**Background**

Insulation plants stack packs of rock wool by hand at the end of the line. The packs are light but bulky, and the finished stack is taller than a person. These plants need a five-axis palletizing robot arm on a pedestal, with a twin side clamp that lifts two packs at once. We plan 600 a year.

We have machining, sheet-metal, welding, paint and assembly shops. Our suppliers cover castings, forgings, mouldings, extrusions, springs, gears, drives, pneumatics and electronics.

**Goals**

- Carry 140 kg, clamp and packs together, at a reach of 2,850 mm from the swing axis to the tool's axis.
- Take two packs side by side, each up to 20 kg, 500 mm wide, 300 mm high and 1,000 to 1,100 mm long. The two may differ in length.
- Stack on a pallet centred 2 m from the swing axis, from 150 mm above the floor to a finished height of 2.2 m.
- Pick from a conveyor 0.8 m high that slopes by up to 8° toward or away from the robot.
- Work all round the pedestal, and hold the packs at any heading while the arm swings.
- Swing at 120°/s and turn the packs at 360°/s.
- Return to a place within 1 mm.

**Constraints**

- Complete mass, with pedestal and clamp: 1,810 kg.
- Fixed parts on the floor within 1.5 by 1.6 m.
- Tool flange to ISO 9409-1-125-6-M10, so that other tools fit.
- 400 V three-phase, 3 kW on average; air at 6 bar. The control cabinet with its servo amplifiers is a separate project.
- IP54, in air full of mineral fibre.
- A loss of air or power must not drop the packs or the arm.
- If the control fails, the swing must be stopped mechanically within 5° past its range.

---

**How high the shoulder must stand**

The clamp's jaws end up to 689 mm below the tool flange, and the flange lies 270 mm below the wrist's pitch axis. The top layer rests at 1.9 m, so the wrist must rise to 1.9 + 0.689 + 0.27 = 2.86 m, and to about 2.95 m with room to pass over. For the bottom layer it must come down to 1.11 m.

The lower arm is 1,020 mm long. The forearm puts the wrist 1,560 mm ahead of the elbow and 200 mm above it. On a 600 mm pedestal the top layer would leave only some 25 mm before the forearm meets its raised limit. A 1,300 mm pedestal puts the shoulder at 2.2 m, near the middle of the wrist's travel. It is welded from 120 mm square tube and held by sixteen M20 anchors.

**Moving the forearm without loading the elbow**

The obvious place for the forearm's drive is the elbow. Its motor and reducer weigh 95 kg, which would add 95 × 9.81 × 1.02 = 950 N m to the shoulder with the lower arm level. I put both drives on the shoulder axis instead, facing each other. The right one (J2) turns the lower arm. The left one (J3) turns a 330 mm crank, and a link parallel to the arm passes this on to a tail behind the elbow. The link weighs about a third of that drive, and only half of its weight counts at the elbow.

The price is link force. The angle between crank and link closes to 37°, so J3's peak torque gives 10,150 / (0.33 × sin 37°) = 51 kN. Crank, link and lower arm are therefore ductile iron. The forearm, the elbow housing and the wrist's two castings are A356 aluminium, because iron there would weigh 2.6 times as much at the end of the arm.

**What each axis needs and gets**

The three main motors give 30 N m at stall and 3,000 rpm, the two wrist motors 8 N m and 4,000 rpm. All have spring-applied brakes. I count 85% efficiency, and 80% through J5's longer train.

- **J1, swing:** 30 × 32.5 × 102/26 × 0.85 = 3,250 N m, 9,750 at peak. The loaded arm's inertia at full reach is estimated at 2,400 kg m², so it reaches 120°/s in about 0.5 s.
- **J2, shoulder:** 156:1 gives about 3,950 N m, 11,850 at peak. About 320 kg hangs beyond the elbow, payload included: 320 × 9.81 × 1.02 = 3,200 N m. The arm and link take this past the rated torque.
- **J3, forearm:** 133:1 gives 3,390 N m, 10,150 at peak. The payload alone asks 140 × 9.81 × 1.57 = 2,160 N m. Wrist and forearm take it just past the rated torque.
- **J4, pitch:** the reducer bears 800 N m. With the load's centre 0.7 m below the axis, a 10° tilt asks 167 N m. A swing at 120°/s and full reach adds 140 × 2.09² × 2.85 × 0.7 = 1,220, which only the peak of 2,000 covers.
- **J5, turn:** 360 N m, 900 at peak. As a slab of 1.6 by 0.88 m, the load has 39 kg m², so peak torque reaches 360°/s in 0.3 s.

Cycloidal reducers with main bearings of their own drive all five axes. A 1 mm error at full reach is only 1.2 minutes of arc, which leaves little room for backlash.

**A full circle with the cables in the middle**

A motor on the swing axis would push the harness outside, where a full turn winds it round the pedestal. I use a hollow reducer and set the motor 160 mm off the axis, driving a hollow gear. Twelve lines rise through a tube of 78 mm bore. At least 1.1 m of free harness, from the base's clamp to the top of the tube, takes the 180° of twist.

A fixed stop would spoil the full circle: a 96 mm dog and a 44 mm stop at 305 mm radius take (96 + 44)/305 rad, or 26°. So the stop rocks. The dog tips it to the far side of its pocket and is blocked at 182° either way. At full speed the arm brings ½ × 2,400 × 2.44² = 7.1 kJ. The S355 finger is meant to take this by bending and is then replaced.

**Tilting and turning the packs**

Levelling rods would keep the flange plumb without a motor, but they cannot follow a sloping conveyor. J4 is therefore driven, with 10° either side of plumb.

Wrist motors at the wrist would add 22 kg × 9.81 × 1.56 = 340 N m to J3. They sit behind the elbow, where they balance a little of the forearm. One drives a 70 mm tube along the forearm, the other a 20 mm shaft inside it, both at up to 4,000 × 28/44 = 2,545 rpm. Two steadies support the inner shaft against whirling. Mitre gears turn both drives into the wrist. Pitching also turns J5's train, and the controller must cancel that.

To hold any heading through the whole swing, J5 needs ±360°. The clamp's air hose and signal lead lie in a 4.5-turn coil of 122 mm radius. It closes to 4.5 × 122/5.5 = 100 mm and opens to 157, inside a pan of 170.

**Gripping two unequal packs**

One wide jaw would bear on the longer pack and leave the shorter one loose. Each pack gets its own fixed jaw, sliding jaw and 63 mm cylinder. The opening runs from 1,205 down to 955 mm. Each cylinder pulls 1,650 N. All four jaws have 3 mm rubber faces on their lower 360 mm, as far up as a pack reaches; higher ones would only use up payload. Bare aluminium on the fixed jaws, at a friction of 0.15, would hold 250 N against its half of a pack, 98 N at rest but 294 N in a stop that triples the load. The valve stays where it was last set, and a non-return valve traps the air. The frame is 50 × 100 aluminium profile, whose slots take the rails and brackets.

**Castings, plates and bought parts**

The lower arm steps sideways round the crank and ends in a fork. At 600 a year that shape suits sand casting round cores, and so do the base, turret, crank, housings and forearm. They have 1° of draft and mostly 3 to 6 mm of stock on milled faces. The drive tube's seats are ground in line after welding. Most flat parts are laser cut; pins, spacers and cartridges are turned. Motors, reducers, ground gears, bearings, seals, guides and cylinders are bought.

O-rings seal the motors and reducers, gaskets the connector panel and the covers at elbow and wrist. The cable loops at shoulder, elbow and wrist run in sleeves.

**Putting it together and keeping it running**

The pedestal's seats are faced after welding. Base, swing reducer, table and turret go on from above. Lower arm and crank drop between the turret's cheeks together, and the shoulder reducers and motors follow from outside, so a motor comes off without opening the arm. The forearm is built on the bench with its shafts and the wrist housing; the tilting body and the wrist's reducers follow on the arm. The harness goes in near the end, and the clamp comes last. Every gear room has a grease inlet and a drain on opposite sides.

**Against the brief**

The model that follows does not yet have the monitor called for under swing stop. This holds up its release, and so do the clamp's weight, the question of a runaway in J4 or J5, and the buyer's answers on the mass and the swing speed.

- **Payload:** 140 kg met within peak torque. The packs leave 140 − 2 × 20 = 100 kg for the clamp, and the model's sizes and materials give it about that, with nothing to spare: it has to be weighed before release, and beams or jaws lightened if it comes to more. J2 and J3 pass their rated torque at full stretch, and J4 in fast swings. Long halts there are left to the brakes, and the motors' heat in a steady cycle is to be tested.
- **Reach:** met, 2,855 mm with the arm 75° forward and the forearm 17° down.
- **Packs:** the sizes are met, as the jaws open from 955 to 1,205 mm, the two pairs stand 540 mm apart, and the jaws end about 340 mm or more below the cylinders' hoses. Bare jaws would let a pack slip in a hard stop, 250 N against 294, so the fixed jaws have rubber faces like the sliding ones. These need a friction of 294 / 1,650 = 0.18, and their grip on dusty film and in hard stops is to be tested.
- **Pallet:** met. At 2 m the wrist stands at 1.11 m with the arm 72° forward and the forearm 71° down, and at 2.95 m with 7° and 17°, all within range.
- **Conveyor:** slope met, 10°. Height met: the wrist stands at 0.8 + 0.689 + 0.27 = 1.76 m, between the pallet's two heights.
- **All-round work and heading:** met, ±180° and ±360°.
- **Speeds:** turning met, 420°/s. Swinging: J1 can do 140°/s, but 120°/s is met only out to about 100° either way and missed on outward swings from there toward ±180°, where the swing stop's monitor will demand less. A stronger brake on J1 would move this limit outward; the buyer is to be asked whether the slower swings will do.
- **Return within 1 mm:** to be tested.
- **Mass:** missed. The estimate is about 2,020 kg, 12% over, mostly in the ribbed base, turret and shoulder. Taking out 210 kg would mean thinner castings there and a less stiff arm, so the buyer is to be asked whether floor and transport can bear 2,020 kg.
- **Floor space:** met, 1.30 by 1.40 m.
- **Flange:** met, six M10 on a 125 mm circle, with an 80 mm centring bore and a 10 mm pin.
- **400 V supply:** met, all five motors are 400 V types. **Air at 6 bar:** met, the cylinders' 1,650 N are reckoned at it. **Average power, IP54, and how long the trapped air holds:** to be tested.
- **Loss of power:** the arm is left to the motors' brakes, whose holding torque is to be tested.
- **Swing stop:** met at low speed, 182°, where J1's peak bends the finger with at most 9,750 / 0.305 × 156 / (40 × 60² / 6) = 208 MPa, under the steel's yield of 345; missed at full speed. There the 156 mm of finger above the pocket's lip bend by up to 30° and let the arm run on by about 15°. The energy is to be tested. A finger stiff enough to stop the arm in the 3° left would load the table with 7.1 / 0.0524 = 135 kN m, 14 times J1's peak. So a monitor of J1's speed and angle, independent of the control, must cut its drive and set its brake early enough for the arm to reach the finger slowly. If the brake matches the motor's 30 N m, stopping from 120°/s takes ½ × 2,400 × 2.09² / (30 × 32.5 × 102/26) = 1.37 rad, or 79°, so outward swings will be slower from about 100° on; the monitor's own sensor has to be chosen and placed, and the brake's real torque, and with it this distance, and its heat have to be checked. J4 and J5 have no hard stops; whether a runaway there can tear the clamp's hose or throw a pack has to be worked out before release.

Shrink voids are likely in the lower arm's hub, the turret's foot and the forearm. The first castings are to be X-rayed there.

design.py (build123d, millimetres) builds the pieces and their assembly, and ends with product, the parts list, where each made piece names the folder of its shop programs. Its other words: bodies: what moves as one, the first standing still; joins: how the copies of a body hold; joints: a tree, each at 0 in the pose drawn; stops: copies that meet at the end of a range; loops: pins that close a linkage; couples: gears, screws, belts and cables; followers: pushed along until they touch; cables: drawn only; order: each copy with the way it comes from, and how far; show: about six seconds of the product at work; stands: false if it is held, hung or bolted down; mounted: what a wall, door or bench holds; pushed: stays until it is moved on; yearly: how many are made in a year; spec: the ratings, loads, sizes and flows of such a product; drives: what moves each axis; tools: tool points with their payload; unit: two parts of one bought reducer or screw; tolerances: datums, sizes and fits that matter, by piece. Part 1 of 6:

FILE: design.py
"""Five-axis palletizing robot (140 kg, reach 2850) on a welded pedestal, with a twin side clamp."""
import math
from collections import namedtuple
from functools import cache

from build123d import *


# ---------------------------------------------------------------- kinds of feature
# A machined feature lies along the z of a plane; the tool enters at z0 and ends at z1.
Drilling = namedtuple("Drilling", "plane points d z0 z1 tap thread ream", defaults=(0, 0, False))
Seat = namedtuple("Seat", "plane d z0 z1 cored points island fit", defaults=(0, ((0, 0),), 0, False))
BackSeat = namedtuple("BackSeat", Seat._fields, defaults=(0, False))  # spot faces behind a flange, cut in from its rim
Groove = namedtuple("Groove", Seat._fields)  # for an O-ring in a face
Facing = namedtuple("Facing", "plane at w h z0 z1 corner", defaults=(12,))
Screws = namedtuple("Screws", "m length points head face")  # the head bears at z = head, the thread starts at z = face
Round = namedtuple("Round", "outside inside", defaults=((),))  # steps (diameter, from, to) of a turned piece
Teeth = namedtuple("Teeth", "module count z0 z1")
Key = namedtuple("Key", "w h length sunk")  # DIN 6885 A
Motor = namedtuple("Motor", "flange plate body spigot screws shaft shoulder end key")
Mitre = namedtuple("Mitre", "module count face hub mounting bore key screw screw_z")
Reducer = namedtuple("Reducer", "case carrier bore shield", defaults=((),))  # the end shield carries the input's far journal: from, to, windows (diameter, places)

UP = Plane.XY
DOWN = Plane((0, 0, 0), (1, 0, 0), (0, 0, -1))
LEFT = Plane((0, 0, 0), (1, 0, 0), (0, 1, 0))
RIGHT = Plane.XZ
AHEAD = Plane.YZ
CENTRE = ((0, 0),)


def polar(r, angle):
    return (r * math.cos(math.radians(angle)), r * math.sin(math.radians(angle)))


def circle(d, count, start=0):
    return tuple(polar(d / 2, start + 360 * k / count) for k in range(count))


def grid(xs, ys):
    return tuple((x, y) for x in xs for y in ys)


# ---------------------------------------------------------------- standards and shop practice
PITCH = {3: 0.5, 4: 0.7, 5: 0.8, 6: 1, 8: 1.25, 10: 1.5, 12: 1.75, 16: 2, 20: 2.5}
TAP_DRILL = {3: 2.5, 4: 3.3, 5: 4.2, 6: 5, 8: 6.8, 10: 8.5, 12: 10.2, 16: 14, 20: 17.5}
CLEAR = {3: 3.4, 4: 4.5, 5: 5.5, 6: 6.6, 8: 9, 10: 11, 12: 13.5, 16: 17.5, 20: 22}
HEAD = {3: 5.5, 4: 7, 5: 8.5, 6: 10, 8: 13, 10: 16, 12: 18, 16: 24, 20: 30}  # ISO 4762
SOCKET = {3: 2.5, 4: 3, 5: 4, 6: 5, 8: 6, 10: 8, 12: 10, 16: 14, 20: 17}
SET_SCREW = {5: 6, 6: 8}  # ISO 4026, lengths
DRAFT, STOCK, RIDGE_STOCK, LEAD_IN, PLAY, PRESS = 1, 3, 5, 0.5, 0.06, 0.02
SPIGOT_PLAY, SHIM = 0.35, 1  # on large cast spigots; a shim pack is made up to size at assembly
PLUG_PRESS = 0.2  # on plastic plugs and bushes
EDGE_BREAK = 0.3  # on cut edges that a hand meets
DIAMOND_LAND, DIAMOND_PLAY = {8: 1.6, 10: 2.5}, 0.02  # beside a close spigot a dowel only clocks: its f7 head is a diamond, free toward the spigot
DOWEL_POSITION = 0.04  # the zone that such a dowel's hole keeps to its spigot
GASKET, THIN_GASKET, SQUEEZED = 2, 0.5, 0.8
TABLE_SEAL, SWING_SEAL, SHOULDER_SEAL, ROOT_SEAL, NECK_SEAL, PITCH_SEAL, CAP_SEAL = (500, 3), (350, 3), (230, 3), (225, 3), (120, 3), (128, 2), (133, 2)  # face O-rings: bore, cord
PLUG_SEAT, PLUG_SUNK = 24, 2  # the spot face under a drain plug's sealing ring
MOUNT_D, MOUNT_H = 28, 3  # cast boss round a tapped hole
LEDGE_W, LEDGE_DEPTH = 7, 6  # the step round a flange on which it is clamped for machining
DRILL_POINT, RUN_THROUGH, BACKLASH, MITRE_BACKLASH = 118, 4, 0.06, 0.03
FLANGE_WASHER = (10.5, 20, 2)  # ISO 7089, where an M10 head bears on cast aluminium
HEAVY_WASHER_T = 4  # DIN 6340
KEY_6, KEY_8 = Key(6, 6, 20, 3.5), Key(8, 7, 22, 4)
SMALL_SUPPORT, LARGE_SUPPORT = (20, 28, 2), (40, 50, 2.5)  # DIN 988 S, between a keyed hub and its bearing
CLIP_SCREW = Screws(8, 16, CENTRE, 4, 0)

# ---------------------------------------------------------------- axes and pose
SHOULDER = (320, 905)  # J2 and J3: ahead of J1, above the base face
ARM_LENGTH, CRANK_LENGTH = 1020, 330
FOREARM_LENGTH, FOREARM_OFFSET, WRIST_LENGTH = 1560, 200, 270
SWING, ARM_LEAN, CRANK_RISE, FOREARM_DIP, CLAMP_TURN = 19, -7, 22, 14, -104.5
SWING_RANGE, ARM_RANGE, DIP_RANGE, TILT_RANGE, TURN_RANGE = (-180, 180), (-55, 100), (-10, 102), 10, (-360, 360)
TAIL = polar(CRANK_LENGTH, 180 - CRANK_RISE + FOREARM_DIP)
ELBOW_RANGE = (-58, 45)  # the forearm's dip less the arm's lean
BUFFER, BUFFER_STUD, OVERRUN = (60, 25), (12, 16), 0.5  # a buffer is met this many degrees past the controller's limit
ZERO_MARK, MARK_ANGLE = (3, 2), 20  # diameter, depth; the shoulder's marks lie this far above the front

# ---------------------------------------------------------------- pedestal
STAND_W, STAND_L, STAND_H, STAND_PLATE = 1000, 1100, 1300, 20
TUBE, TUBE_WALL, TUBE_CORNER = 120, 5, 8
LEG_X, LEG_Y, LEG_LENGTH = (STAND_W - TUBE) / 2, (STAND_L - TUBE) / 2, STAND_H - 2 * STAND_PLATE
LEGS = grid((-LEG_X, LEG_X), (-LEG_Y, LEG_Y))
RAIL_HEIGHTS = (650, STAND_H - STAND_PLATE - TUBE / 2)
GUSSET_T, FOOT = 10, 420
GUSSET = ((0, 0), (130, 0), (130, -15), (15, -140), (0, -140))
FOOT_RIB = ((0, 0), (140, 0), (140, 25), (20, 160), (0, 160))
ANCHORS = Screws(20, 20, grid((-150, 150), (-150, 150)), STAND_PLATE, 0)
TOP_HOLE = 120  # under the base: it takes the crane's sling and the clamps for facing
SEAT_DEPTH, SEAT_MARGIN = 2, 6  # the four seats of the base are faced in one plane after welding

# ---------------------------------------------------------------- motors
BIG_MOTOR = Motor(174, 20, 160, 114.3, Screws(12, 35, circle(200, 4, 45), 20, 0), 35, -10, -79, Key(10, 8, 56, 5))
SMALL_MOTOR = Motor(130, 14, 126, 110, Screws(8, 25, circle(145, 4, 45), 14, 0), 24, -24, -69, Key(8, 7, 36, 4))
MOTOR_BODY, MOTOR_CAP, MOTOR_END, MOTOR_SPIGOT = 215, 262, 290, 6
POWER_PLUG_AT, ENCODER_PLUG_AT, PLUG_HEIGHT = 185, 240, 40
MOTOR_SEAMS, SEAM, CAP_SCREW_HEAD = (42, 152), (1.6, 0.8), (8, 3)  # where the end shields meet the stator; width, depth; diameter, height
WASHER_T = 5
END_SCREW = Screws(8, 20, CENTRE, WASHER_T, -1)

# ---------------------------------------------------------------- base and J1 (z above the base face)
BASE_FOOT, BASE_BLOCK, BASE_SPINE, BASE_BOX = (200, 335, 305, 32), (-220, 220, 298, 160), (-400, 300, 200, 156), (-480, -345, 236, 198)  # x from, x to, half width, height
BASE_WALL, BASE_NECK, BASE_TOP, BASE_BORE = 12, 504, 200, 400
BASE_SOLE, BASE_PAD, BASE_PADS, PANEL_WINDOW = 6, (116, 106), grid((-275, 275), (-250, 250)), (186, 36, 162)  # window: half width, sill, lintel
BASE_FLOOR, BASE_RIBS = 17, ((0, 20), (42, 40), (90, 20), (138, 40), (180, 20))  # ribs under the reducer's seat, to either side: angle, thickness
BOX_MOUNTS, BLOCK_MOUNTS, MOUNT_PAD = grid((-434,), (72, 132)), grid((146,), (55, 125)), (46, 145)
DRAIN_Z, DRAIN_R, DRAIN_SEAL = 176, 228, (11, 2)
GREASE_WAY, SWING_WAYS, PITCH_WAYS, TURN_WAYS = 8, (174, 214), 80, (80, 215)  # through the reducers: bore; pitch circle and level of the outlet
BASE_WASHER, BASE_NUT, NUT_SEAT = (21, 37, 3), (30, 18), (40, 30)  # ISO 7089; ISO 4032; diameter and level of the spot face under them
BASE_BOLTS = Screws(20, 90, grid((-258, 258), (-274, 274)) + grid((-305, 305), (-238, 238)), SEAT_DEPTH - STAND_PLATE - BASE_WASHER[2], NUT_SEAT[1] + BASE_WASHER[2])
BASE_PIN, BASE_PINS = (16, 22, 12, 12, 3.5), ((308, 280), (-308, -280))  # DIN 6321: head and shank, each diameter and length; the flattened pin's land
MASTER_R, MASTER_ANGLE, MASTER_POST = 316, -127, 38  # at J1's zero a 10 mm pin drops through the table's rim into a post on the base
TABLE_Z, TABLE_TOP, TABLE_D, TABLE_PAD, TABLE_BORE = 307, 335, 670, 380, 200
SWING_REDUCER = Reducer(((420, 180, BASE_TOP), (490, BASE_TOP, 272), (420, 272, 302)), ((370, 182, TABLE_Z), (TABLE_BORE, TABLE_Z, 317)), 124)
SWING_CASE_SCREWS = Screws(12, 90, circle(456, 24, 7.5), 272, BASE_TOP)
TABLE_SCREWS = Screws(16, 40, circle(320, 12, 15), 325, TABLE_Z)
TURRET_SCREWS = Screws(12, 60, tuple(polar(280, a + b) for a in (0, 180) for b in (-35, -21, -7, 7, 21, 35)) + tuple(polar(280, a) for a in (-124, -108, 108, 124)), 378, TABLE_TOP)
TURRET_DOWELS, TABLE_PILOT, PILOT_TOP = (polar(268, 90),), (440, 466), TABLE_TOP + 20  # the pilot centres the turret before its seat meets the centre bearing
PILOT_PLAY = 0.08  # H7/g6
CENTRE_TEETH, SWING_TEETH = Teeth(2.5, 102, 358, 384), Teeth(2.5, 26, -80, -52)
SWING_MOTOR_AT, SWING_MOTOR_Z = (-CENTRE_TEETH.module * (CENTRE_TEETH.count + SWING_TEETH.count) / 2, 0), 440
CENTRE_GEAR = Round(((140, 340, 358), (260, 358, 384), (138, 384, 388), (130 + PRESS, 388, 405)), ((124, 340, 345), (92, 345, 372), (118, 372, 405)))
CENTRE_SCREWS = Screws(6, 40, circle(106, 8), 372, 345)
SWING_PINION = Round(((70, -80, -52), (56, -52, -10)), ((35, -80, -10),))
CENTRE_BEARING, CENTRE_BEARING_Z, CENTRE_FLOAT = (130, 165, 18), 388, 1.5  # 61826 C3; its outer ring slides in the turret
INPUT_RELIEF = 2  # the reducer carries its input only at the lower end, so the centre bearing lines it up
FLOOR_Z, CAVITY_Z, BOSS_Z = 428, 410, 436
CABLE_TUBE = Round(((88 - PLAY, 170, BOSS_Z), (128, BOSS_Z, BOSS_Z + 8)), ((78, 170, BOSS_Z + 8),))
TUBE_SCREWS = Screws(6, 16, circle(110, 4, 45), BOSS_Z + 8, BOSS_Z)
PANEL_X, PANEL, PANEL_Z = BASE_BOX[0], (444, 172, 4), 100
PANEL_BACK = PANEL_X - SQUEEZED * GASKET
PANEL_FACE = PANEL_BACK - PANEL[2]
PANEL_SCREWS = Screws(6, 16, grid((-208, 208), (30, 100, 170)) + grid((0,), (25, 175)), PANEL_FACE, PANEL_X)
EARTH_SCREW, TOOTHED_WASHER = Screws(6, 16, ((32, 50),), PANEL_FACE, PANEL_BACK), (6.4, 11, 0.7)
FLOOR_PAD, FLOOR_PAD_X = (30, 230, 30), -115  # for the harness's clamp and the earth wire
BOND_SCREW, BONDS = Screws(6, 10, CENTRE, 1 + TOOTHED_WASHER[2], 0), ((FLOOR_PAD_X, 98, FLOOR_PAD[2]), (245, -222, BASE_FOOT[3]), (245, -400, SEAT_DEPTH))
POWER_AT, SIGNAL_AT, BATTERY_AT, AIR_AT, BOARD_AT = (150, 95), (70, 95), (-105, 100), (-167, 112), (-5, 100)
SOCKET_SIZE, BATTERY_SIZE, BOARD = (43, 114, 28), (90, 110, 12), (60, 80, 1.6)  # the sockets are size 16 B
SOCKET_SCREWS = Screws(4, 10, grid((-16, 16), (-51.5, 51.5)), 5, 0)
LATCH = ((24, 14, 3), (56, 12, 4), (60, 50, 4), (50, 50, 3), (42, 28, 6), (24, 26, 3))  # a lever at each end of a hood, from the side
BATTERY_SCREWS = Screws(4, 10, grid((-38, 38), (-48, 48)), 5, 0)
BOARD_SCREWS, BOARD_SPACER = Screws(3, 6, grid((-25, 25), (-35, 35)), BOARD[2], 0), 10
BOARD_PLUGS = (-24, 22)
GUARD, GUARD_X, GUARD_FOOT = (200, 70, 100, 4), -410, 45  # span, width, height, sheet
GUARD_SCREWS = Screws(8, 16, grid((GUARD_X,), (-125, 125)), BASE_TOP + GUARD[3], BASE_TOP)
SWITCH_SCREWS = Screws(5, 16, grid((GUARD_X,), (12, 78)), BASE_TOP + 6, BASE_TOP)
DOG, DOG_AT, DOG_TOE, DOG_EDGE = (36, 96, 60), 314, (24, 18), 8  # the toe is the zone switch's flag
DOG_SCREWS, DOG_DOWEL, DOG_DOWEL_Z = Screws(16, 55, grid((DOG_AT,), (-31, 31)), TABLE_TOP - 6, TABLE_Z), (20, 40), TABLE_Z - 23
# The dog tips the swing stop over to the far side of its pocket, so that J1 has its full turn before it is stopped, at 182 degrees either way.
SWING_STOP, STOP_X, STOP_PIVOT, STOP_TILT = (60, 44, 248, 40), -305, 55, 23  # widths at root and tip, length, thickness
STOP_LIP, STOP_FLARE, STOP_POCKET, STOP_PIN = 92, 58, 42, (25, 90)  # the pocket backs the stop up to its lip and opens wider above it
STOP_BOSS, STOP_BOSS_SIDE = (-352, -254), ((56, 0), (56, 45, 20), (98, 108, 20), (142, 146), (142, 156))  # x from, x to; half width, height
KEEPER_SCREW = Screws(8, 16, ((0, STOP_PIVOT + 20),), STOP_BOSS[0] - HEAVY_WASHER_T, STOP_BOSS[0])  # its washer laps the end of the stop's pin

# ---------------------------------------------------------------- turret (outlines are x, z, corner radius)
TURRET_RING, TURRET_DRUM, TURRET_WELL, DRUM_TOP, GEAR_ROOM, NOTCH_HALF = 590, 512, 464, 550, 460, 175
CHEEK_IN, WEB_OUT, CHEEK_OUT, CHEEK_FACE, CHEEK_D, CHEEK_BORE = 200, 230, 315, 325, 482, 380
CHEEK = ((62, 392, 20), (410, 392, 40), (560, 790, 150), (500, 1000, 40), (200, 1105, 40), (62, 950, 60))
CHEEK_WEB = ((-102, 500, 10), (200, 500, 10), (200, 1110, 10), (135, 1090, 30), (45, 907, 200), (-55, 785, 40), (-55, 572, 45), (-102, 554, 10))
CHEEK_RELIEF = ((84, 452, 20), (412, 452, 20), (510, 710, 18), (300, 648, 200), (84, 785, 18))
WEB_WINDOW = ((-18, 606, 16), (52, 606, 16), (52, 682, 16), (-18, 682, 16))
POCKET, POCKET_AT, POCKET_PLATE = (140, 100, 6, 390), (250, 515), (400, 170, 12)
POCKET_SCREWS = Screws(16, 35, grid((105, 360), (435,)), CHEEK_FACE + POCKET_PLATE[2], CHEEK_FACE)
POCKET_HOLES, POCKET_HOLE_D = grid((-34,), (-165, 165)), 12
DRUM_MOUNTS = grid((-11, 11), (455,))
EQUIPMENT_SCREWS = Screws(8, 16, grid((-17,), (718, 768)), WEB_OUT + 8, WEB_OUT + 5)
ANVIL, ARM_STOPS, CRANK_STOP = 70, (125, 205, 190), (110, 250)  # the buffers' seats; J2: to the right, up the back, up the front; J3: to the left, along the crank
TURRET_BAR_AT, TURRET_BAR_Z = (190, -58), FLOOR_Z - 1
MOTOR_GUARD, MOTOR_GUARD_X, MOTOR_GUARD_FOOT, MOTOR_GUARD_T = ((80, 6), (180, 6), (180, 334, 10), (140, 334, 30), (5, 247, 20), (5, 95, 10), (80, 55, 10)), -62, 40, 3
MOTOR_GUARD_SCREWS = Screws(6, 12, grid((MOTOR_GUARD_X + 26,), (100, 160)), FLOOR_Z + MOTOR_GUARD_T, FLOOR_Z)

# ---------------------------------------------------------------- J2 and J3 (z outward from the middle plane)
HUB_FACE, HUB_D, CARRIER_FACE, MOTOR_FACE, PLATE_FACE, PLATE_D = 190, 394, 305, 345, 358, 470
ARM_REDUCER = Reducer(((320, 165, HUB_FACE), (376, HUB_FACE, 225), (320, 225, 300)), ((296, 169, CARRIER_FACE), (BIG_MOTOR.spigot, CARRIER_FACE, 313)), 56, (165, 168, ((80, circle(190, 6)),)))
ARM_CASE_SCREWS = Screws(12, 55, circle(346, 18, 10), 225, HUB_FACE)
PLATE_SCREWS = Screws(16, 50, circle(426, 12, 15), PLATE_FACE - 10, CHEEK_FACE)
CARRIER_SCREWS = Screws(16, 60, circle(266, 20), MOTOR_FACE - 6, CARRIER_FACE)
PLATE_PORTS = circle(206, 2, 90)  # in line with the grease ways of the reducer
PLATE_MOUNTS, PLATE_CLIP = circle(426, 12, -5) + circle(426, 12, 5), 155
HUB_LEFT, CRANK_BACK, CRANK_BEARING, CRANK_BEARING_Z = 92, 100, (100, 150, 24), 101  # 6020

# ---------------------------------------------------------------- lower arm (rows: height, front, right, left)
ARM_ROWS = ((60, 165, -180, 84), (150, 150, -176, 85), (205, 140, -168, 92), (265, 134, -152, 160), (335, 131, -130, 243), (420, 135, -113, 250),
            (520, 138, -108, 247), (650, 125, -120, 235), (800, 101, -168, 217), (920, 81, -197, 203), (1010, 66, -198, 199))
ARM_BACK, ARM_BACK_SLOPE, ARM_WALL, ARM_CORNER = -121, 3, 9, 20
BACK = Plane((ARM_BACK, 0, 0), (0, 1, 0), (-math.cos(math.radians(ARM_BACK_SLOPE)), 0, math.sin(math.radians(ARM_BACK_SLOPE))))
ARM_WINDOWS, ARM_WINDOW_W, COVER_PAD = ((275, 420), (680, 800)), 100, 5
COVER_RELIEF, COVER_BOSS = (-81, 85, -826, -365), 18  # the wall follows the cover's pad outward, round a boss for each screw
ARM_MOUNTS, ARM_STOP_PAD = ((427, -1), (920, MOUNT_H)), (152, 155, 225, 158)  # heights, and how far each stands out; the pad that meets the front buffer: x, from, to, width
CRANK_BUFFER_AT, CRANK_BUFFER_Z, FORK_BUFFER_ARM = (78, -263), -3.5, 133
SIDE_WINDOW, SIDE_BAR_AT, SIDE_BAR_Z = (-36, 42, 660, 750), (0, 800), 192  # the harness leaves by the right flank, outside the sweep of the elbow
ARM_COVER, ARM_COVER_T = ((-72, -345, 10), (72, -345, 10), (92, -860, 10), (-92, -860, 10)), 2
ARM_COVER_SCREWS = Screws(6, 12, grid((-62, 62), (-365,)) + grid((-70, 70), (-600,)) + grid((-78, 78), (-840,)), COVER_PAD + ARM_COVER_T, COVER_PAD)
BUNDLE, CLAMP_BAR, BUNDLE_HEIGHT = ((12, -23), (7, -12), (12, -1), (7, 10), (10, 20), (5, 29)), (88, 20, 20), 9  # the arm's cables: diameter, place in a clamp
BAR_SCREWS, ARM_BAR_AT, ARM_BAR_Z, ELBOW_BAR_AT = Screws(5, 25, grid((-38, 38), (0,)), CLAMP_BAR[2], 0), (-15, -238), -1.2, (-290, 100)
SLEEVE, IN_SLEEVE = 32, ((-7.5, -2.5), (-6.5, 7.5), (4, -6.5), (0, 10.5), (7, 5), (-1, 3.5))  # the same cables, bunched
BASE_BUNDLE = ((10, -62), (5, -51), *((7, -41 + 10 * k) for k in range(5)), *((12, 11 + 13 * k) for k in range(5)))
BOSS_BYPASS, BASE_BAR, BASE_BAR_SCREWS = 84, 168, BAR_SCREWS._replace(points=grid((-77, 77), (0,)))
FORK_IN, FORK_OUT, FORK_D, FORK_ROOT = 135, 205, 180, 885
ELBOW_BEARING, ELBOW_BEARING_Z, ELBOW_SEAL, ELBOW_BOSS = (60, 95, 23), 158, (70, 85, 8), 130  # 32012
ELBOW_NUT_Z = ELBOW_BEARING_Z + ELBOW_BEARING[2]
ELBOW_PIN = Round(((74, -ELBOW_NUT_Z - 10, -ELBOW_NUT_Z), (60 - PLAY / 2, -ELBOW_NUT_Z, ELBOW_NUT_Z - 1), (55, ELBOW_NUT_Z - 1, ELBOW_NUT_Z + 19)))
ELBOW_THREAD, ELBOW_RELIEF = (55, 2), (52, 4)
ELBOW_SPACER = Round(((70, ELBOW_BOSS, ELBOW_BEARING_Z - SHIM),), ((60.1, ELBOW_BOSS, ELBOW_BEARING_Z - SHIM),))
ELBOW_CAP_D, ELBOW_CAP_T, ELBOW_CAP_TIP, ELBOW_CAP_Z = 168, 4, 116, FORK_OUT + SQUEEZED * THIN_GASKET
ELBOW_CAP_SCREWS = Screws(6, 16, circle(146, 4, 65), ELBOW_CAP_Z + ELBOW_CAP_T, FORK_OUT)

# ---------------------------------------------------------------- crank and rear link
LUG_IN, PIN_FACE, LUG_D = 37, 100, 124
# The crank is waisted on top, where it passes the back of the lower arm; its web thickens from the eye to the hub.
CRANK_EYE = ((-300, -62, 40), (-392, -62, 58), (-392, 30, 58), (-310, 116, 40))
CRANK_WEB, CRANK_LUG = ((-100, -130, 12), (-190, -66, 20), (-240, -17, 30), *CRANK_EYE, (-94, 170, 12)), ((-204, 10, 30), *CRANK_EYE, (-198, 144, 40))
CRANK_FLANK = ((0, 0), (0, 184), (-188, 184, 40), (-325, PIN_FACE + STOCK), (-400, PIN_FACE + STOCK), (-400, 0))  # seen from above
CRANK_POCKET, CRANK_POCKET_DEPTH, CRANK_BLEND = ((-232, 14, 12), (-266, 14, 12), (-286, 88, 14), (-228, 100, 14)), 60, 12
CRANK_HOLLOW, CRANK_HOLLOW_Z = ((-110, -22, 12), (-206, -12, 20), (-206, 110, 20), (-130, 126, 30), (-80, 80, 12)), (120, 146)
CRANK_MOUNTS, CRANK_MOUNT_FACE = ((-250, -98),), 158
LINK = ((45, 15, 5), (-16, 330, 200), (2, 570, 900), (46, 1010, 5), (-50, 1020, 5), (-110, 560, 900), (-130, 310, 200), (-48, -10, 5))
LINK_POCKET, LINK_POCKET_DEPTH = ((12, 90, 12), (-35, 330, 220), (-16, 570, 900), (20, 930, 12), (-44, 930, 12), (-92, 558, 880), (-111, 312, 180), (-55, 90, 12)), 25
LINK_HALF, EYE_HALF, EYE_D, LINK_MOUNTS = 27, 33, 112, grid((-104,), (315, 385))
LINK_BEARING, LINK_SEAL, LINK_SHOULDER = (40, 68, 19), (50, 68, 7), 6  # 32008
LINK_STACK = LINK_SHOULDER + LINK_BEARING[2]
LINK_PIN = Round(((40 - PLAY / 2, -LINK_STACK - 12, LINK_STACK), (50 - PLAY, LINK_STACK, PIN_FACE), (112, PIN_FACE, PIN_FACE + 10)))
LINK_PIN_SCREWS = Screws(8, 25, circle(92, 10), PIN_FACE + 10, PIN_FACE)
LINK_SPACER = Round(((50, SHIM - LINK_SHOULDER, LINK_SHOULDER - SHIM),), ((40.1, SHIM - LINK_SHOULDER, LINK_SHOULDER - SHIM),))
PIN_CAP = Round(((50 - PLAY, -70, -LINK_STACK),), ((20, -70, -56), (13.5, -56, -LINK_STACK - 14), (40, -LINK_STACK - 14, -LINK_STACK)))
PIN_CAP_SCREW = Screws(12, 40, CENTRE, -56, -LINK_STACK - 12)

# ---------------------------------------------------------------- elbow housing and forearm (z ahead of the elbow, on the forearm's axis)
SPINE = Plane((0, 0, FOREARM_OFFSET), (0, 1, 0), (1, 0, 0))
GEARBOX_BACK, GEARBOX_WALL, GEARBOX_HALF, ROOT_Z, ROOT_D, ROOT_BORE = -165, 20, 137, -55, 284, 216
GEARBOX = ((-168, 60, 10), (-100, -20, 20), (-20, -20, 10), (-62, 70, 20), (-92, 262, 14), (-168, 262, 14))
TAIL_LUG = ((-120, 135, 5), (-166, 135, 5), (-173, 90, 22), (-240, 88, 80), (-320, 110, 40), (-390, 104, 40), (-390, -12, 52), (-300, -14, 60), (-215, 20, 80), (-100, -28, 40), (0, -40, 5))
TAIL_FLARE = ((-90, -122), (-90, 122), (-172, 122), (-300, 62), (-300, -86), (-172, -122))  # seen from above: the lugs widen into the gearbox's flanks
TAIL_WINDOW, TAIL_WEB, TAIL_ROOF = ((-172, 12, 7), (-172, 64, 8), (-230, 52, 7)), 28, 66  # a web closes each window on its inner side
TAIL_LEFT, TAIL_MOUNTS, GEARBOX_MOUNTS = 70, grid((-330, -290), (88,)), grid((-134, -84), (79,))
SHIELD, SHIELD_T = ((-100, 100, 6), (-100, 240, 10), (-170, 240, 10), (-230, 150, 20), (-412, 136, 10), (-404, -26, 10), (-290, -22, 20), (-190, 100, 20)), 5
SHIELD_SCREWS = Screws(6, 16, grid((-116,), (118, 178, 228)), GEARBOX_HALF + SHIELD_T, GEARBOX_HALF)
WHEEL_TEETH, TURN_TEETH, PINION_TEETH = Teeth(2, 44, 0, 20), Teeth(2, 44, 0, 16), Teeth(2, 28, 0, 20)
WRIST_CENTRES, WRIST_MOTOR_ANGLES = WHEEL_TEETH.module * (WHEEL_TEETH.count + PINION_TEETH.count) / 2, (-16, 196)
WRIST_MOTORS = tuple(polar(WRIST_CENTRES, a) for a in WRIST_MOTOR_ANGLES)
WRIST_PINION = Round(((60, 0, 20), (40, 20, 46)), ((24, 0, 46),))
PITCH_WHEEL = Round(((92, 0, 20), (64, 20, 29.5)), ((40 - PRESS, 0, 29.5),))
TURN_WHEEL = Round(((92, 0, 16), (34, 16, 25)), ((20, 0, 25),))
ROOT_SCREWS = Screws(10, 55, tuple(p for a in (-18, 0, 18) for p in circle(250, 4, a)), -25, ROOT_Z)
ROOT_FIT = (-0.025, 0.025)  # on the forearm's spigot and its bore, which set the centres of both wrist spur pairs
ROOT_DOWEL, GEARBOX_INLET, GEARBOX_OUTLET = (polar(125, 45),), (-128, -218), (-138, 116)  # high on the left, low on the right
NOSE_Z, NOSE_D, NOSE_BORE = FOREARM_LENGTH - 255, 256, 150
FOREARM_ROWS = ((111, -19), (108, 60), (94, 170), (91, 600), (84, 1130), (90, 1190), (116, 1255), (118, NOSE_Z - 24))  # radius, z
FOREARM_WALL, FOREARM_MOUNTS, FOREARM_MOUNT_FACE = 9, ((62, 80), (123, 80)), 80
SHAFT_BEARING, SHAFT_SEAL, NEEDLE, THRUST = (40, 68, 15), (48, 62, 8), (20, 26, 16), (20, 35, 4)  # 6008 C3, HK 2016, AXK 2035 with its two races
SHAFT_FLOAT, SHAFT_SEAL_Z, TUBE_FACE = 2, 58, 3  # the front bearing locates the tube, and the rear one slides as the forearm warms
NEEDLE_SPAN = 60  # two needle bearings in each end of the tube take the moment of the inner shaft's overhung gear
NEEDLE_FLOOR = TUBE_FACE + NEEDLE_SPAN + NEEDLE[2]
TUBE_END = Round(((40 + PRESS / 2, TUBE_FACE, 69), (46, 69, 76), (70, 76, 82), (63.8, 82, 112)), ((26 - PRESS, TUBE_FACE, NEEDLE_FLOOR), (22, NEEDLE_FLOOR, 112)))
WEAR_SLEEVE = (40, 48, 22)  # a hardened inner ring, on which the lip seal runs
# Both shafts run at up to 2550 rpm. The tube would whirl at 3900; two steadies in it lift the inner shaft's spans to 8000.
STEADY = Round(((63.8, 0, 28),), ((26 - 2 * PRESS, 0, 16), (22, 16, 28)))
DRIVE_TUBE, TUBE_BACK, TUBE_FRONT = (70, 3), -115, FOREARM_LENGTH - 53.1
DRIVE_TUBE_LENGTH = TUBE_FRONT - TUBE_BACK - 2 * TUBE_END.outside[2][2]
INNER_D, INNER_BACK, INNER_LENGTH = 20, TUBE_BACK - 26.1, 1676
INNER_TAIL, INNER_TAPER, CIRCLIP, CIRCLIP_GROOVE = 7, 3, (19, 27, 1.2), 1.3  # DIN 471; shims under the circlip set 0.1 of end float

# ---------------------------------------------------------------- wrist (z from the wrist's centre)
BIG_MITRE, SMALL_MITRE = Mitre(3, 30, 16, 58, 84, 40, KEY_8, 6, 69), Mitre(2.5, 24, 12, 32, 51, 20, KEY_6, 5, 36)
RING_Z, RING_FRONT, NECK_FLANGE, NECK_BORE = NOSE_Z - FOREARM_LENGTH, -205, 226, 100
WRIST_RING = Round(((NOSE_BORE - PLAY, RING_Z - 8, RING_Z), (230, RING_Z, RING_FRONT), (NECK_BORE - PLAY, RING_FRONT, -85.1)),
                   ((130, RING_Z - 8, -222), (78, -222, -115), (56, -115, -111.1), (62, -111.1, -100.1), (68 - PRESS, -100.1, -85.1)))
NECK_SCREWS = Screws(10, 90, tuple(polar(98, a + b) for a in (90, 270) for b in (-30, -10, 10, 30)), -187, RING_Z)
NECK_DOWEL, RING_MOUNTS, NECK_PAD, NECK_MOUNTS = (polar(98, 0),), (-17, -42), (-150, -84, 32), grid((-117,), (-18, 18))
RETAINER_T = 3
NOSE_SCREWS = Screws(5, 12, circle(84, 4, 45), -85.1 + RETAINER_T, -85.1)
BARREL_D, BARREL_LEFT, BARREL_RIGHT, PITCH_FLANGE, PITCH_BORE = 128, 72, 80, 196, 98
TILT_LEFT, TILT_RIGHT, TILT_BOTTOM, TILT_HALF, LAY, GEAR_FLOOR = (76, 146), (84, 118), 190, 102, 115, 104
PITCH_REDUCER = Reducer(((156, 86, 118), (190, 118, 150), (156, 150, 160)), ((PITCH_BORE, 73, BARREL_RIGHT), (136, BARREL_RIGHT, 154)), 62, (155, 160, ((14, circle(116, 16, -FOREARM_DIP)), (10, circle(46, 6)))))
SHIELD_HUB, PITCH_GALLERY = (34, 147), (92, 146)  # diameter, from; J4's grease goes from the carrier's ways round the shield's hub and through its inner windows to the cap
PITCH_CASE_SCREWS = Screws(8, 40, circle(173, 12, 15), 142, TILT_RIGHT[1])
PITCH_CARRIER_SCREWS = Screws(8, 80, tuple(p for k, p in enumerate(circle(116, 16)) if k != 8), 140, BARREL_RIGHT)
PITCH_DOWEL, SMALL_DOWEL = (polar(58, 180),), 8  # in the gap of that circle
PITCH_INLET, TURN_INLET = BARREL_D / 2 + 4, (50, 108)  # grease bosses: on top of the barrel; ahead of and below the wrist's centre
PITCH_CAP = Round(((110, -174, -168), (156, -168, -160), (62 - PLAY, -160, -157.5)), ((56, -162, -157.5),))
PITCH_CAP_SCREWS = Screws(5, 16, circle(146, 4), 168, 160)
TURN_REDUCER = Reducer(((156, 174, TILT_BOTTOM), (190, TILT_BOTTOM, 240), (156, 240, 248)), ((136, 176, 250),), 62)
TURN_CASE_SCREWS = Screws(8, 55, circle(173, 12, 15), 231, TILT_BOTTOM)
WRIST_BEARING, TILT_BEARING, TILT_SEAL = (20, 42, 12), (90, 115, 13), (90, 115, 9)  # 6004; 61818 C3, as both its rings are pressed
WRIST_COVER_Z, CARTRIDGE_SEAL = TILT_LEFT[1] + SQUEEZED * THIN_GASKET, (84, 1.5)  # the cross cartridge seats on metal, with an O-ring round its screws
CARTRIDGE = Round(((66 - PLAY, 48, BARREL_LEFT), (90 + PRESS, BARREL_LEFT, 100), (96, 100, GEAR_FLOOR)), ((37, 48, 52), (42, 52, GEAR_FLOOR)))
CARTRIDGE_SCREWS = Screws(5, 45, circle(76, 4, 45), GEAR_FLOOR + RETAINER_T, BARREL_LEFT)
LAY_CARTRIDGE = Round(((66 - PLAY, 48, 100), CARTRIDGE.outside[-1]), CARTRIDGE.inside)  # each cartridge goes in with its shaft and mitre gear
LAY_SCREWS = CARTRIDGE_SCREWS._replace(length=20, face=LAY_CARTRIDGE.outside[0][2])
WRIST_SHAFT = Round(((20 + PRESS / 2, 25, 64), (25, 64, 92), (20 + PRESS / 2, 92, 131)))
WRIST_KEYS = (38, 118)
SIDE_TEETH = Teeth(2.5, 46, 116, 132)
SIDE_GEAR = Round(((40, 108, 116), (120, 116, 132)), ((20, 108, 132),))
PULLER_HOLES = circle(56, 2, 90)
SIDE_CHEEK = ((-76, 76, 38), (76, 76, 38), (76, -TILT_BOTTOM - STOCK - 2, 38), (-76, -TILT_BOTTOM - STOCK - 2, 38))
WRIST_COVER = (146, 262, 8, 36)
WRIST_COVER_SCREWS = Screws(6, 20, grid((-53, 53), (-52, LAY + 52)) + grid((-60, 60), (LAY / 2,)), WRIST_COVER_Z + WRIST_COVER[2], TILT_LEFT[1])
TOOL_FLANGE = Round(((62 - PLAY, 245, 250), (160, 250, WRIST_LENGTH)), ((80, WRIST_LENGTH - 8, WRIST_LENGTH),))  # ISO 9409-1-125-6-M10
FLANGE_SCREWS = Screws(10, 25, circle(104, 6, 15), WRIST_LENGTH - 11, 250)
TOOL_DOWEL, FLANGE_DOWEL = (polar(62.5, 0),), (polar(52, 50),)

# ---------------------------------------------------------------- clamp (z up from the flange face)
YOKE, BEAM_TOP = (300, 870, 15), -60
YOKE_TOP = BEAM_TOP + YOKE[2]
YOKE_FACE = WRIST_LENGTH - YOKE_TOP
YOKE_PILOT, YOKE_DOWEL = (63, 10), (polar(62.5, 180),)  # the adapter centres the yoke and a dowel clocks it
ADAPTER = Round(((80 - PLAY, WRIST_LENGTH - 6, WRIST_LENGTH), (160, WRIST_LENGTH, YOKE_FACE), (YOKE_PILOT[0] - PLAY, YOKE_FACE, YOKE_FACE + YOKE_PILOT[1])), ((40, WRIST_LENGTH - 6, YOKE_FACE + YOKE_PILOT[1]),))
TOOL_WASHER, CLAMP_WASHER = (10.5, 28, HEAVY_WASHER_T), (8.4, 23, HEAVY_WASHER_T)  # DIN 6340: a tight screw presses the aluminium with 100 MPa
WRIST_CLIP_AT, YOKE_CLIP_AT = (90, -88), (-30, -200)
SPIRAL_R, SPIRAL_TURNS, SPIRAL_PITCH = 122, 4.5, 12  # the clamp's leads close to a radius of 100 and open to 157 over J5's two turns
PAN, PAN_BORE, PAN_CORNER, PAN_LIP = (340, 68, 1.5), 162, 3, 5  # it guides the coil: inside diameter, depth, sheet
PAN_SCREWS, PAN_GROMMET, PAN_OUTLET_Z = Screws(5, 10, circle(182, 4, 45), PAN[2], 0), (22, 28), 20  # the grommet grips the coil's lower end: seat, collar
CLAMP_LEADS = {10: -3.5, 5: 5}  # the air hose and the 24 V lead: diameter, place to the left of their middle
TOOL_SCREWS = Screws(10, 80, circle(125, 6, 30), WRIST_LENGTH - BEAM_TOP, WRIST_LENGTH)
BEAM_W, BEAM_H, BEAM_LENGTH, BEAM_GAUGE, MODULES = 50, 100, 1500, 280, (-270, 270)
BEAM_MID, BEAM_BOTTOM, SLOT_LIP, SLOT_DEPTH = BEAM_TOP - BEAM_H / 2, BEAM_TOP - BEAM_H, 4, 16
PAIR = (-BEAM_GAUGE / 2, BEAM_GAUGE / 2)
BEAM_LINES = tuple(m + y for m in MODULES for y in PAIR)
YOKE_SCREWS = Screws(8, 30, grid((-135, 135), BEAM_LINES), YOKE_TOP, BEAM_TOP)
END_BEAM_SCREWS = Screws(10, 55, grid(PAIR, (-BEAM_H / 4, BEAM_H / 4)), BEAM_W - SLOT_DEPTH - 0.5, 0)  # the heads bear on the profile's core
BEAM_CAP = (3, 8)  # thickness, length of its pegs
SIDE_PLATE, SIDE_PLATE_X = (140, 80, 5), -47
SIDE_PLATE_SCREWS = Screws(8, 16, grid((-55, 55), (-BEAM_H / 4, BEAM_H / 4)), SIDE_PLATE[2], 0)
JAW_HEAD, JAW_PLATE, JAW_LIP, JAW_RIB = (120, 400, 15), (400, 480, 4), (60, 400, 4), (99, 52, 4)  # rib: depth above, depth below, sheet
RIB_FLANGE, RIB_SLOPE = (30, 476, 3), math.degrees(math.atan((JAW_RIB[0] - JAW_RIB[1]) / JAW_PLATE[1]))  # a strip along the edge of each fixed jaw's ribs
JAW_RIBS, JAW_HOLES, JAW_HOLE_D = (-185, -100, 100, 185), grid((-50, 50), (-90, -175, -260, -345, -430)), 55
FIXED_JAW_X, SLIDING_JAW_X, JAW_STROKE = -645, 566, 250
JAW_SCREWS = Screws(8, 30, grid((25, 70), PAIR), -JAW_HEAD[2], 0)
PAD, CARRIAGE_LENGTH = (400, 360, 3), 180  # the pads go as far up as a pack reaches
GUIDE, GUIDE_X, GUIDE_H, BLOCK = (20, 17.5, 460), 515, 30, (77.5, 44, 25.4)  # size 20 profile rail
GUIDE_SCREWS = Screws(5, 20, grid(range(-210, 211, 60), (0,)), -9, 0)
BLOCK_X = (35, 125)  # two blocks on each rail take the jaw's tipping moment
BLOCK_SCREWS = Screws(5, 20, grid((-18, 18), (-16, 16)), -JAW_HEAD[2], 0)
CYLINDER_X, CYLINDER_Z, CYLINDER = -160, -165, (75, 63, 121 + JAW_STROKE, 20)  # ISO 15552: square, bore, length, rod
BRACKET = (BEAM_GAUGE - BEAM_W, 100, 55, 5)  # width, height, ears, sheet
CYLINDER_SCREWS = Screws(8, 20, grid((-28.25, 28.25), (-28.25, 28.25)), BRACKET[3], 0)
EAR_SCREWS = Screws(8, 16, ((36, BEAM_MID - BEAM_H / 4 - CYLINDER_Z),), BRACKET[0] / 2 - BRACKET[3], BRACKET[0] / 2)
ROD_LUG, COUPLER, CYLINDER_BOSS = (70, 55, 15), 70, 45
VALVE_AT, VALVE = (105, MODULES[0]), (70, 150, 42)  # low enough to pass under the forearm's chin
VALVE_FACE, SOLENOID_AT, SENSOR_AT = 5 - VALVE[0] / 2, (42, 24), (-42, 24)
VALVE_SCREWS = Screws(5, 20, grid((0,), (-68, 68)), 8, 0)


# ================================================================ features
def on(plane, z=0, angle=0, at=(0, 0), flip=False):
    """A place along the z of a plane."""
    return plane.location * Pos(*at, z) * Rot(0, 0, angle) * Rot(180 * flip, 0, 0)


def moved(plane, x=0, y=0, z=0):
    return Plane(plane.origin + Vector(x, y, z), plane.x_dir, plane.z_dir)


def rod(d, z0, z1, plane=UP, at=(0, 0)):
    return Solid.make_cylinder(d / 2, abs(z1 - z0), Plane(on(plane, min(z0, z1), at=at)))


def block(w, h, z0, z1, plane=UP, at=(0, 0), corner=0):
    with BuildSketch(Plane(on(plane, min(z0, z1), at=at))) as outline:
        RectangleRounded(w, h, corner) if corner else Rectangle(w, h)
    return Solid.extrude(outline.sketch.face(), plane.z_dir * abs(z1 - z0))


def rounded(corners):
    """A face from corners (x, y) or (x, y, radius)."""
    ends = []
    for before, here, after in zip(corners[-1:] + corners[:-1], corners, corners[1:] + corners[:1]):
        p, r = Vector(*here[:2]), here[2] if len(here) > 2 else 0
        a, b = (Vector(*before[:2]) - p).normalized(), (Vector(*after[:2]) - p).normalized()
        half = math.radians(a.get_angle(b)) / 2
        ends.append((p + a * (r / math.tan(half)), p + (a + b).normalized() * (r / math.sin(half) - r), p + b * (r / math.tan(half))) if r else (p, p, p))
    edges = []
    for arc, following in zip(ends, ends[1:] + ends[:1]):
        edges += [Edge.make_three_point_arc(*arc)] if arc[0] != arc[2] else []
        edges.append(Edge.make_line(arc[2], following[0]))
    face = Face(Wire(edges))
    return face if face.normal_at().Z > 0 else rounded(corners[::-1])


def prism(corners, z0, z1, plane=UP):
    return Solid.extrude(on(plane, z0) * rounded(corners), plane.z_dir * (z1 - z0))


def spun(corners, plane=UP):
    """Corners (radius, z) revolved about the plane's z."""
    return plane.location * Solid.revolve(Plane.XZ * rounded(corners), 360, Axis.Z)


def oblong(x0, x1, y0, y1, r):
    return ((x0, y0, r), (x1, y0, r), (x1, y1, r), (x0, y1, r))


def drafted(corners, z0, z1, edge=0, plane=RIGHT):
    """A cast block that draws from the parting at z = 0 down to z0 and up to z1, its far edges rounded."""
    with BuildPart() as cast:
        for z in (z for z in (z0, z1) if z):
            half = Solid.extrude_taper(rounded(corners), (0, 0, abs(z)), DRAFT)
            half = half.fillet(edge, half.faces().sort_by(Axis.Z)[-1].edges()) if edge else half
            add(half if z > 0 else half.mirror(Plane.XY))
    return plane.location * cast.solid()


def boss(d, z0, z1, edge=0, plane=RIGHT, at=(0, 0)):
    """A round cast boss, d across at the parting."""
    r = lambda z: d / 2 - abs(z) * math.tan(math.radians(DRAFT))
    waist = [(r(0), 0)] if z0 < 0 < z1 else []
    return spun([(0, z0), (r(z0), z0, edge * (z0 < 0)), *waist, (r(z1), z1, edge * (z1 > 0)), (0, z1)], Plane(on(plane, at=at)))


def lying(corners, plane=UP, pull=0):
    """A round cast shape whose axis lies in the parting: its ends draw from a ridge toward the angle pull."""
    (r0, z0), (r1, z1), r = corners[0], corners[-1], max(c[0] for c in corners) + 1
    fall = r * math.tan(math.radians(DRAFT))
    roof = prism(((-r, z0 + fall), (0, z0), (r, z0 + fall), (r, z1 - fall), (0, z1), (-r, z1 - fall)), -r, r, RIGHT)
    return on(plane, angle=pull) * (spun(((0, z0 - 1), (r0, z0 - 1), *corners[1:-1], (r1, z1 + 1), (0, z1 + 1))) & roof)


def contour(steps, way=1, ends=(True, True)):
    """Points (radius, z) along turned steps, with a lead-in on every corner that stands out; way is -1 in a bore."""
    points = []
    for k, (d, z0, z1) in enumerate(steps):
        r, lead = d / 2, LEAD_IN
        first = ends[0] if k == 0 else way * (d - steps[k - 1][0]) > 2 * lead
        last = ends[1] if k == len(steps) - 1 else way * (d - steps[k + 1][0]) > 2 * lead
        points += [(r - way * lead, z0), (r, z0 + lead)] if first else [(r, z0)]
        points += [(r, z1 - lead), (r - way * lead, z1)] if last else [(r, z1)]
    return points


def turned(shape):
    z0, z1 = shape.outside[0][1], shape.outside[-1][2]
    inner = [(0, z0), (0, z1)]
    if shape.inside:
        blind = shape.inside[0][1] > z0
        inner = [(0, z0), (0, shape.inside[0][1])] * blind + contour(shape.inside, -1, (not blind, True))
    return spun(contour(shape.outside) + inner[::-1])


def through(screws, plane=UP, sunk_from=None):
    """Clearance holes, counterbored or spot-faced from sunk_from."""
    holes = [Drilling(plane, screws.points, CLEAR[screws.m], screws.head, screws.face - math.copysign(1, screws.head - screws.face))]
    return holes if sunk_from is None else [Seat(plane, HEAD[screws.m] + 3, sunk_from, screws.head, points=screws.points)] + holes


def from_behind(screws, plane, face, cutter=76):
    """Clearance holes through a flange from its face, with spot faces for the heads behind it."""
    out = 1 + (cutter - FLANGE_WASHER[1] - 1) / 2 / math.hypot(*screws.points[0])
    return [BackSeat(plane, cutter, screws.head + 8, screws.head, 0, tuple((out * x, out * y) for x, y in screws.points)), Drilling(plane, screws.points, CLEAR[screws.m], face, screws.head + 1)]


def on_washers(screws, washer=FLANGE_WASHER):
    return screws._replace(head=screws.head + math.copysign(washer[2], screws.head - screws.face))


def tapped(screws, plane=UP):
    pitch = PITCH[screws.m]
    thread = math.ceil(screws.length - abs(screws.head - screws.face) + 1.5 * pitch)
    depth = math.ceil(thread + 2 * pitch)
    return [Drilling(plane, screws.points, TAP_DRILL[screws.m], screws.face, screws.face - math.copysign(depth, screws.head - screws.face), screws.m, thread)]


def port(plane, points, z0, z1):
    """Grease way with an M10 mouth."""
    return Drilling(plane, points, TAP_DRILL[10], z0, z1, 10, 12)


def plug_port(plane, points, z0, z1):
    """Grease outlet in a rough or curved wall, spot-faced for its plug."""
    return [Seat(plane, PLUG_SEAT, z0 + 1, z0 - PLUG_SUNK, points=points), port(plane, points, z0 - PLUG_SUNK, z1)]


def radial(plane, angle, z):
    """A plane whose z points away from another's axis."""
    return Plane(on(plane, z, angle) * on(AHEAD))


def zero_mark(plane, angle, z, r):
    """A witness mark on a rim; the two across a joint line up at its zero."""
    return Drilling(radial(plane, angle, z), CENTRE, ZERO_MARK[0], r, r - ZERO_MARK[1])

def buffer_hole(seat):
    m, length = BUFFER_STUD
    return tapped(Screws(m, length + 1, CENTRE, 1, 0), seat)[0]


def mounts(points, face, m=8, thread=12):
    """Tapped holes for clips and the user's equipment in a flank; face is positive on the right."""
    return Drilling(RIGHT, points, TAP_DRILL[m], face, face - math.copysign(thread + 4, face), m, thread)


def set_screw_hole(m, bore, hub, z):
    """Through a hub, a quarter turn from its keyway."""
    thread = (hub - bore) / 2 + 1
    return Drilling(LEFT, ((0, -z),), TAP_DRILL[m], hub / 2, hub / 2 - thread - RUN_THROUGH * PITCH[m], m, thread)


def face_groove(plane, seal, z, way):
    """Squeezes its O-ring by a quarter; way is the sign of z into the metal."""
    mean, width = sum(seal), seal[1] * 4 / 3
    return Groove(plane, mean + width, z, z + way * 0.75 * seal[1], 0, CENTRE, mean - width, False)


def in_groove(plane, seal, z, way):
    return on(plane, z + way * 0.375 * seal[1])


def dowelled(plane, points, z0, z1, d=10):
    return Drilling(plane, points, d, z0, z1, ream=True)


def removed(cut):
    """The metal that a machined feature takes away."""
    if isinstance(cut, Facing):
        return [block(cut.w, cut.h, cut.z0, cut.z1, cut.plane, cut.at, cut.corner)]
    r, depth = cut.d / 2, abs(cut.z1 - cut.z0)
    if isinstance(cut, Drilling):
        mouth = [(cut.tap / 2, 0), (cut.tap / 2, cut.thread), (r, cut.thread)] if cut.tap else [(r, 0)]
        section = [(0, 0), *mouth, (r, depth), (0, depth + r / math.tan(math.radians(DRILL_POINT / 2)))]
    elif cut.island:
        inner = cut.island / 2
        mouth = [(inner, LEAD_IN), (inner - LEAD_IN, 0)] if cut.fit else [(inner, 0)]
        section = [*mouth, (r, 0), (r, depth), (inner, depth)]
    else:
        section = [(0, 0), *([(r + LEAD_IN, 0), (r, LEAD_IN)] if cut.fit else [(r, 0)]), (r, depth), (0, depth)]
    tool = spun(section)
    return [on(cut.plane, cut.z0, at=p, flip=cut.z1 < cut.z0) * tool for p in cut.points]


def take(*solids):
    add(list(solids), mode=Mode.SUBTRACT)


def machine(cuts):
    for drilled in (False, True):
        if tools := [tool for cut in cuts if isinstance(cut, Drilling) == drilled for tool in removed(cut)]:
            take(*tools)


def threads(cuts):
    """The tapped holes among the cuts."""
    return [{"male": False, "d": c.tap, "pitch": PITCH[c.tap], "from": c.plane.from_local_coords((*p, c.z0)),
             "to": c.plane.from_local_coords((*p, c.z0 + math.copysign(c.thread, c.z1 - c.z0)))} for c in cuts if isinstance(c, Drilling) and c.tap for p in c.points]


def flank(module, count, r, backlash=BACKLASH):
    """Half the angle of a 20 degree involute tooth at radius r."""
    pitch_r, pressure = module * count / 2, math.radians(20)
    roll = math.acos(min(pitch_r * math.cos(pressure) / r, 1))
    return math.degrees((math.pi * module / 2 - backlash) / (2 * pitch_r) + math.tan(pressure) - pressure - math.tan(roll) + roll)


def tooth_gaps(teeth):
    """The gaps of a spur gear that has a tooth on +x."""
    m, n = teeth.module, teeth.count
    root, tip = m * (n / 2 - 1.25), m * (n / 2 + 1.1)
    start = max(root, m * n / 2 * math.cos(math.radians(20)))
    radii = (start, (2 * start + tip) / 3, (start + 2 * tip) / 3, tip)
    near, far = [polar(r, flank(m, n, r)) for r in radii], [polar(r, 360 / n - flank(m, n, r)) for r in radii]
    floor = [polar(root, flank(m, n, start)), polar(root, 360 / n - flank(m, n, start))] * (start > root)
    with BuildSketch(Plane.XY.offset(teeth.z0)) as gap:
        with BuildLine():
            Spline(*near)
            Line(near[-1], far[-1])
            Spline(*far)
            Polyline(near[0], *floor, far[0])
        make_face()
    one = Solid.extrude(gap.sketch.face(), (0, 0, teeth.z1 - teeth.z0))
    return [Rot(0, 0, 360 * k / n) * one for k in range(n)]


def meshed(toward, wheel_angle, wheel, pinion):
    """The turn of a pinion, lying toward that angle from its wheel, at which their teeth mesh."""
    return toward + 180 + (180 + (toward - wheel_angle) * wheel.count) / pinion.count


def keyway_top(d, key):
    return round(d / 2 + key.h - key.sunk + 0.3, 1)


def hub_keyway(d, key, z0, z1):
    return block(keyway_top(d, key), key.w, z0, z1, at=(keyway_top(d, key) / 2, 0))


def key_in(d, key, z):
    """A key on the +x side of a shaft, its middle at z."""
    with BuildSketch(AHEAD.offset(d / 2 - key.sunk)) as outline:
        with Locations((0, z)):
            SlotOverall(key.length, key.w, rotation=90)
    return Solid.extrude(outline.sketch.face(), (key.h, 0, 0))


def lathe_piece(shape, cuts=()):
    with BuildPart() as piece:
        add(turned(shape))
        machine(cuts)
    return piece.part


def spur_gear(shape, teeth, key=None, cuts=()):
    with BuildPart() as gear:
        add(turned(shape))
        take(*tooth_gaps(teeth))
        if key:
            take(hub_keyway(shape.inside[0][0], key, *shape.inside[0][1:]))
        machine(cuts)
    return gear.part


def casting(body, cores, cuts):
    with BuildPart() as piece:
        add(body)
        for core in cores:
            take(core)
        machine(cuts)
    return piece.part


def plate(corners, t, holes=(), cuts=()):
    """Flat stock on z = 0; holes are (diameter, points)."""
    with BuildPart() as piece:
        with BuildSketch():
            add(rounded(corners))
            for d, points in holes:
                with Locations(*points):
                    Circle(d / 2, mode=Mode.SUBTRACT)
        extrude(amount=t)
        machine(cuts)
    return piece.part


def centred(w, h, r=0, at=(0, 0)):
    return oblong(at[0] - w / 2, at[0] + w / 2, at[1] - h / 2, at[1] + h / 2, r)


def holes_for(screws, *places):
    return (CLEAR[screws.m], spread(screws.points, places or CENTRE))


def spread(points, places):
    return tuple((x + u, y + v) for u, v in places for x, y in points)


def tapped_through(m, points, t):
    return Drilling(UP, points, TAP_DRILL[m], t, -RUN_THROUGH * PITCH[m], m, t)


def box_tube(w, h, wall, length):
    with BuildPart() as tube:
        with BuildSketch():
            RectangleRounded(w, h, TUBE_CORNER)
            RectangleRounded(w - 2 * wall, h - 2 * wall, TUBE_CORNER - wall, mode=Mode.SUBTRACT)
        extrude(amount=length / 2, both=True)
    return tube.part


def channel(width, depth, t):
    """The section of a bent U: its back on x = 0, its legs toward +x, inside radius t."""
    y = width / 2
    return ((0, -y, 2 * t), (depth, -y), (depth, t - y), (t, t - y, t), (t, y - t, t), (depth, y - t), (depth, y), (0, y, 2 * t))


# ================================================================ pedestal
BASE_SEAT = Plane(on(UP, STAND_PLATE - SEAT_DEPTH, 90))
TOP_PLATE_CUTS = [
    *[Facing(BASE_SEAT, at, *(side + 2 * SEAT_MARGIN for side in BASE_PAD), SEAT_DEPTH, 0) for at in BASE_PADS], Drilling(BASE_SEAT, BASE_BOLTS.points, CLEAR[BASE_BOLTS.m], 0, -STAND_PLATE),
    dowelled(BASE_SEAT, BASE_PINS, 0, -STAND_PLATE, BASE_PIN[2]), *tapped(BOND_SCREW._replace(points=(BONDS[2][:2],)), BASE_SEAT.offset(SEAT_DEPTH))]


def top_plate_blank(cuts=()):
    return plate(centred(STAND_W, STAND_L, TUBE_CORNER), STAND_PLATE, [(TOP_HOLE, CENTRE)], cuts)


def make_top_plate():
    return top_plate_blank(TOP_PLATE_CUTS)


def make_leg():
    return box_tube(TUBE, TUBE, TUBE_WALL, LEG_LENGTH)


def make_long_rail():
    return box_tube(TUBE, TUBE, TUBE_WALL, STAND_L - 2 * TUBE)


def make_short_rail():
    return box_tube(TUBE, TUBE, TUBE_WALL, STAND_W - 2 * TUBE)


def make_gusset():
    return plate(GUSSET, GUSSET_T)


def make_foot_plate():
    return plate(centred(FOOT, FOOT, 10), STAND_PLATE, [holes_for(ANCHORS), (TUBE / 4, CENTRE)])


def make_foot_rib():
    return plate(FOOT_RIB, GUSSET_T)


# ================================================================ base and swing
STOP_PLANE, DRAIN = moved(AHEAD, STOP_X, 0, STOP_PIVOT), moved(UP, y=DRAIN_R)
MASTER_AT = polar(MASTER_R, MASTER_ANGLE)
BASE_CLAMP_PLANE = Plane(on(UP, FLOOR_PAD[2], 90, (FLOOR_PAD_X, 0)))
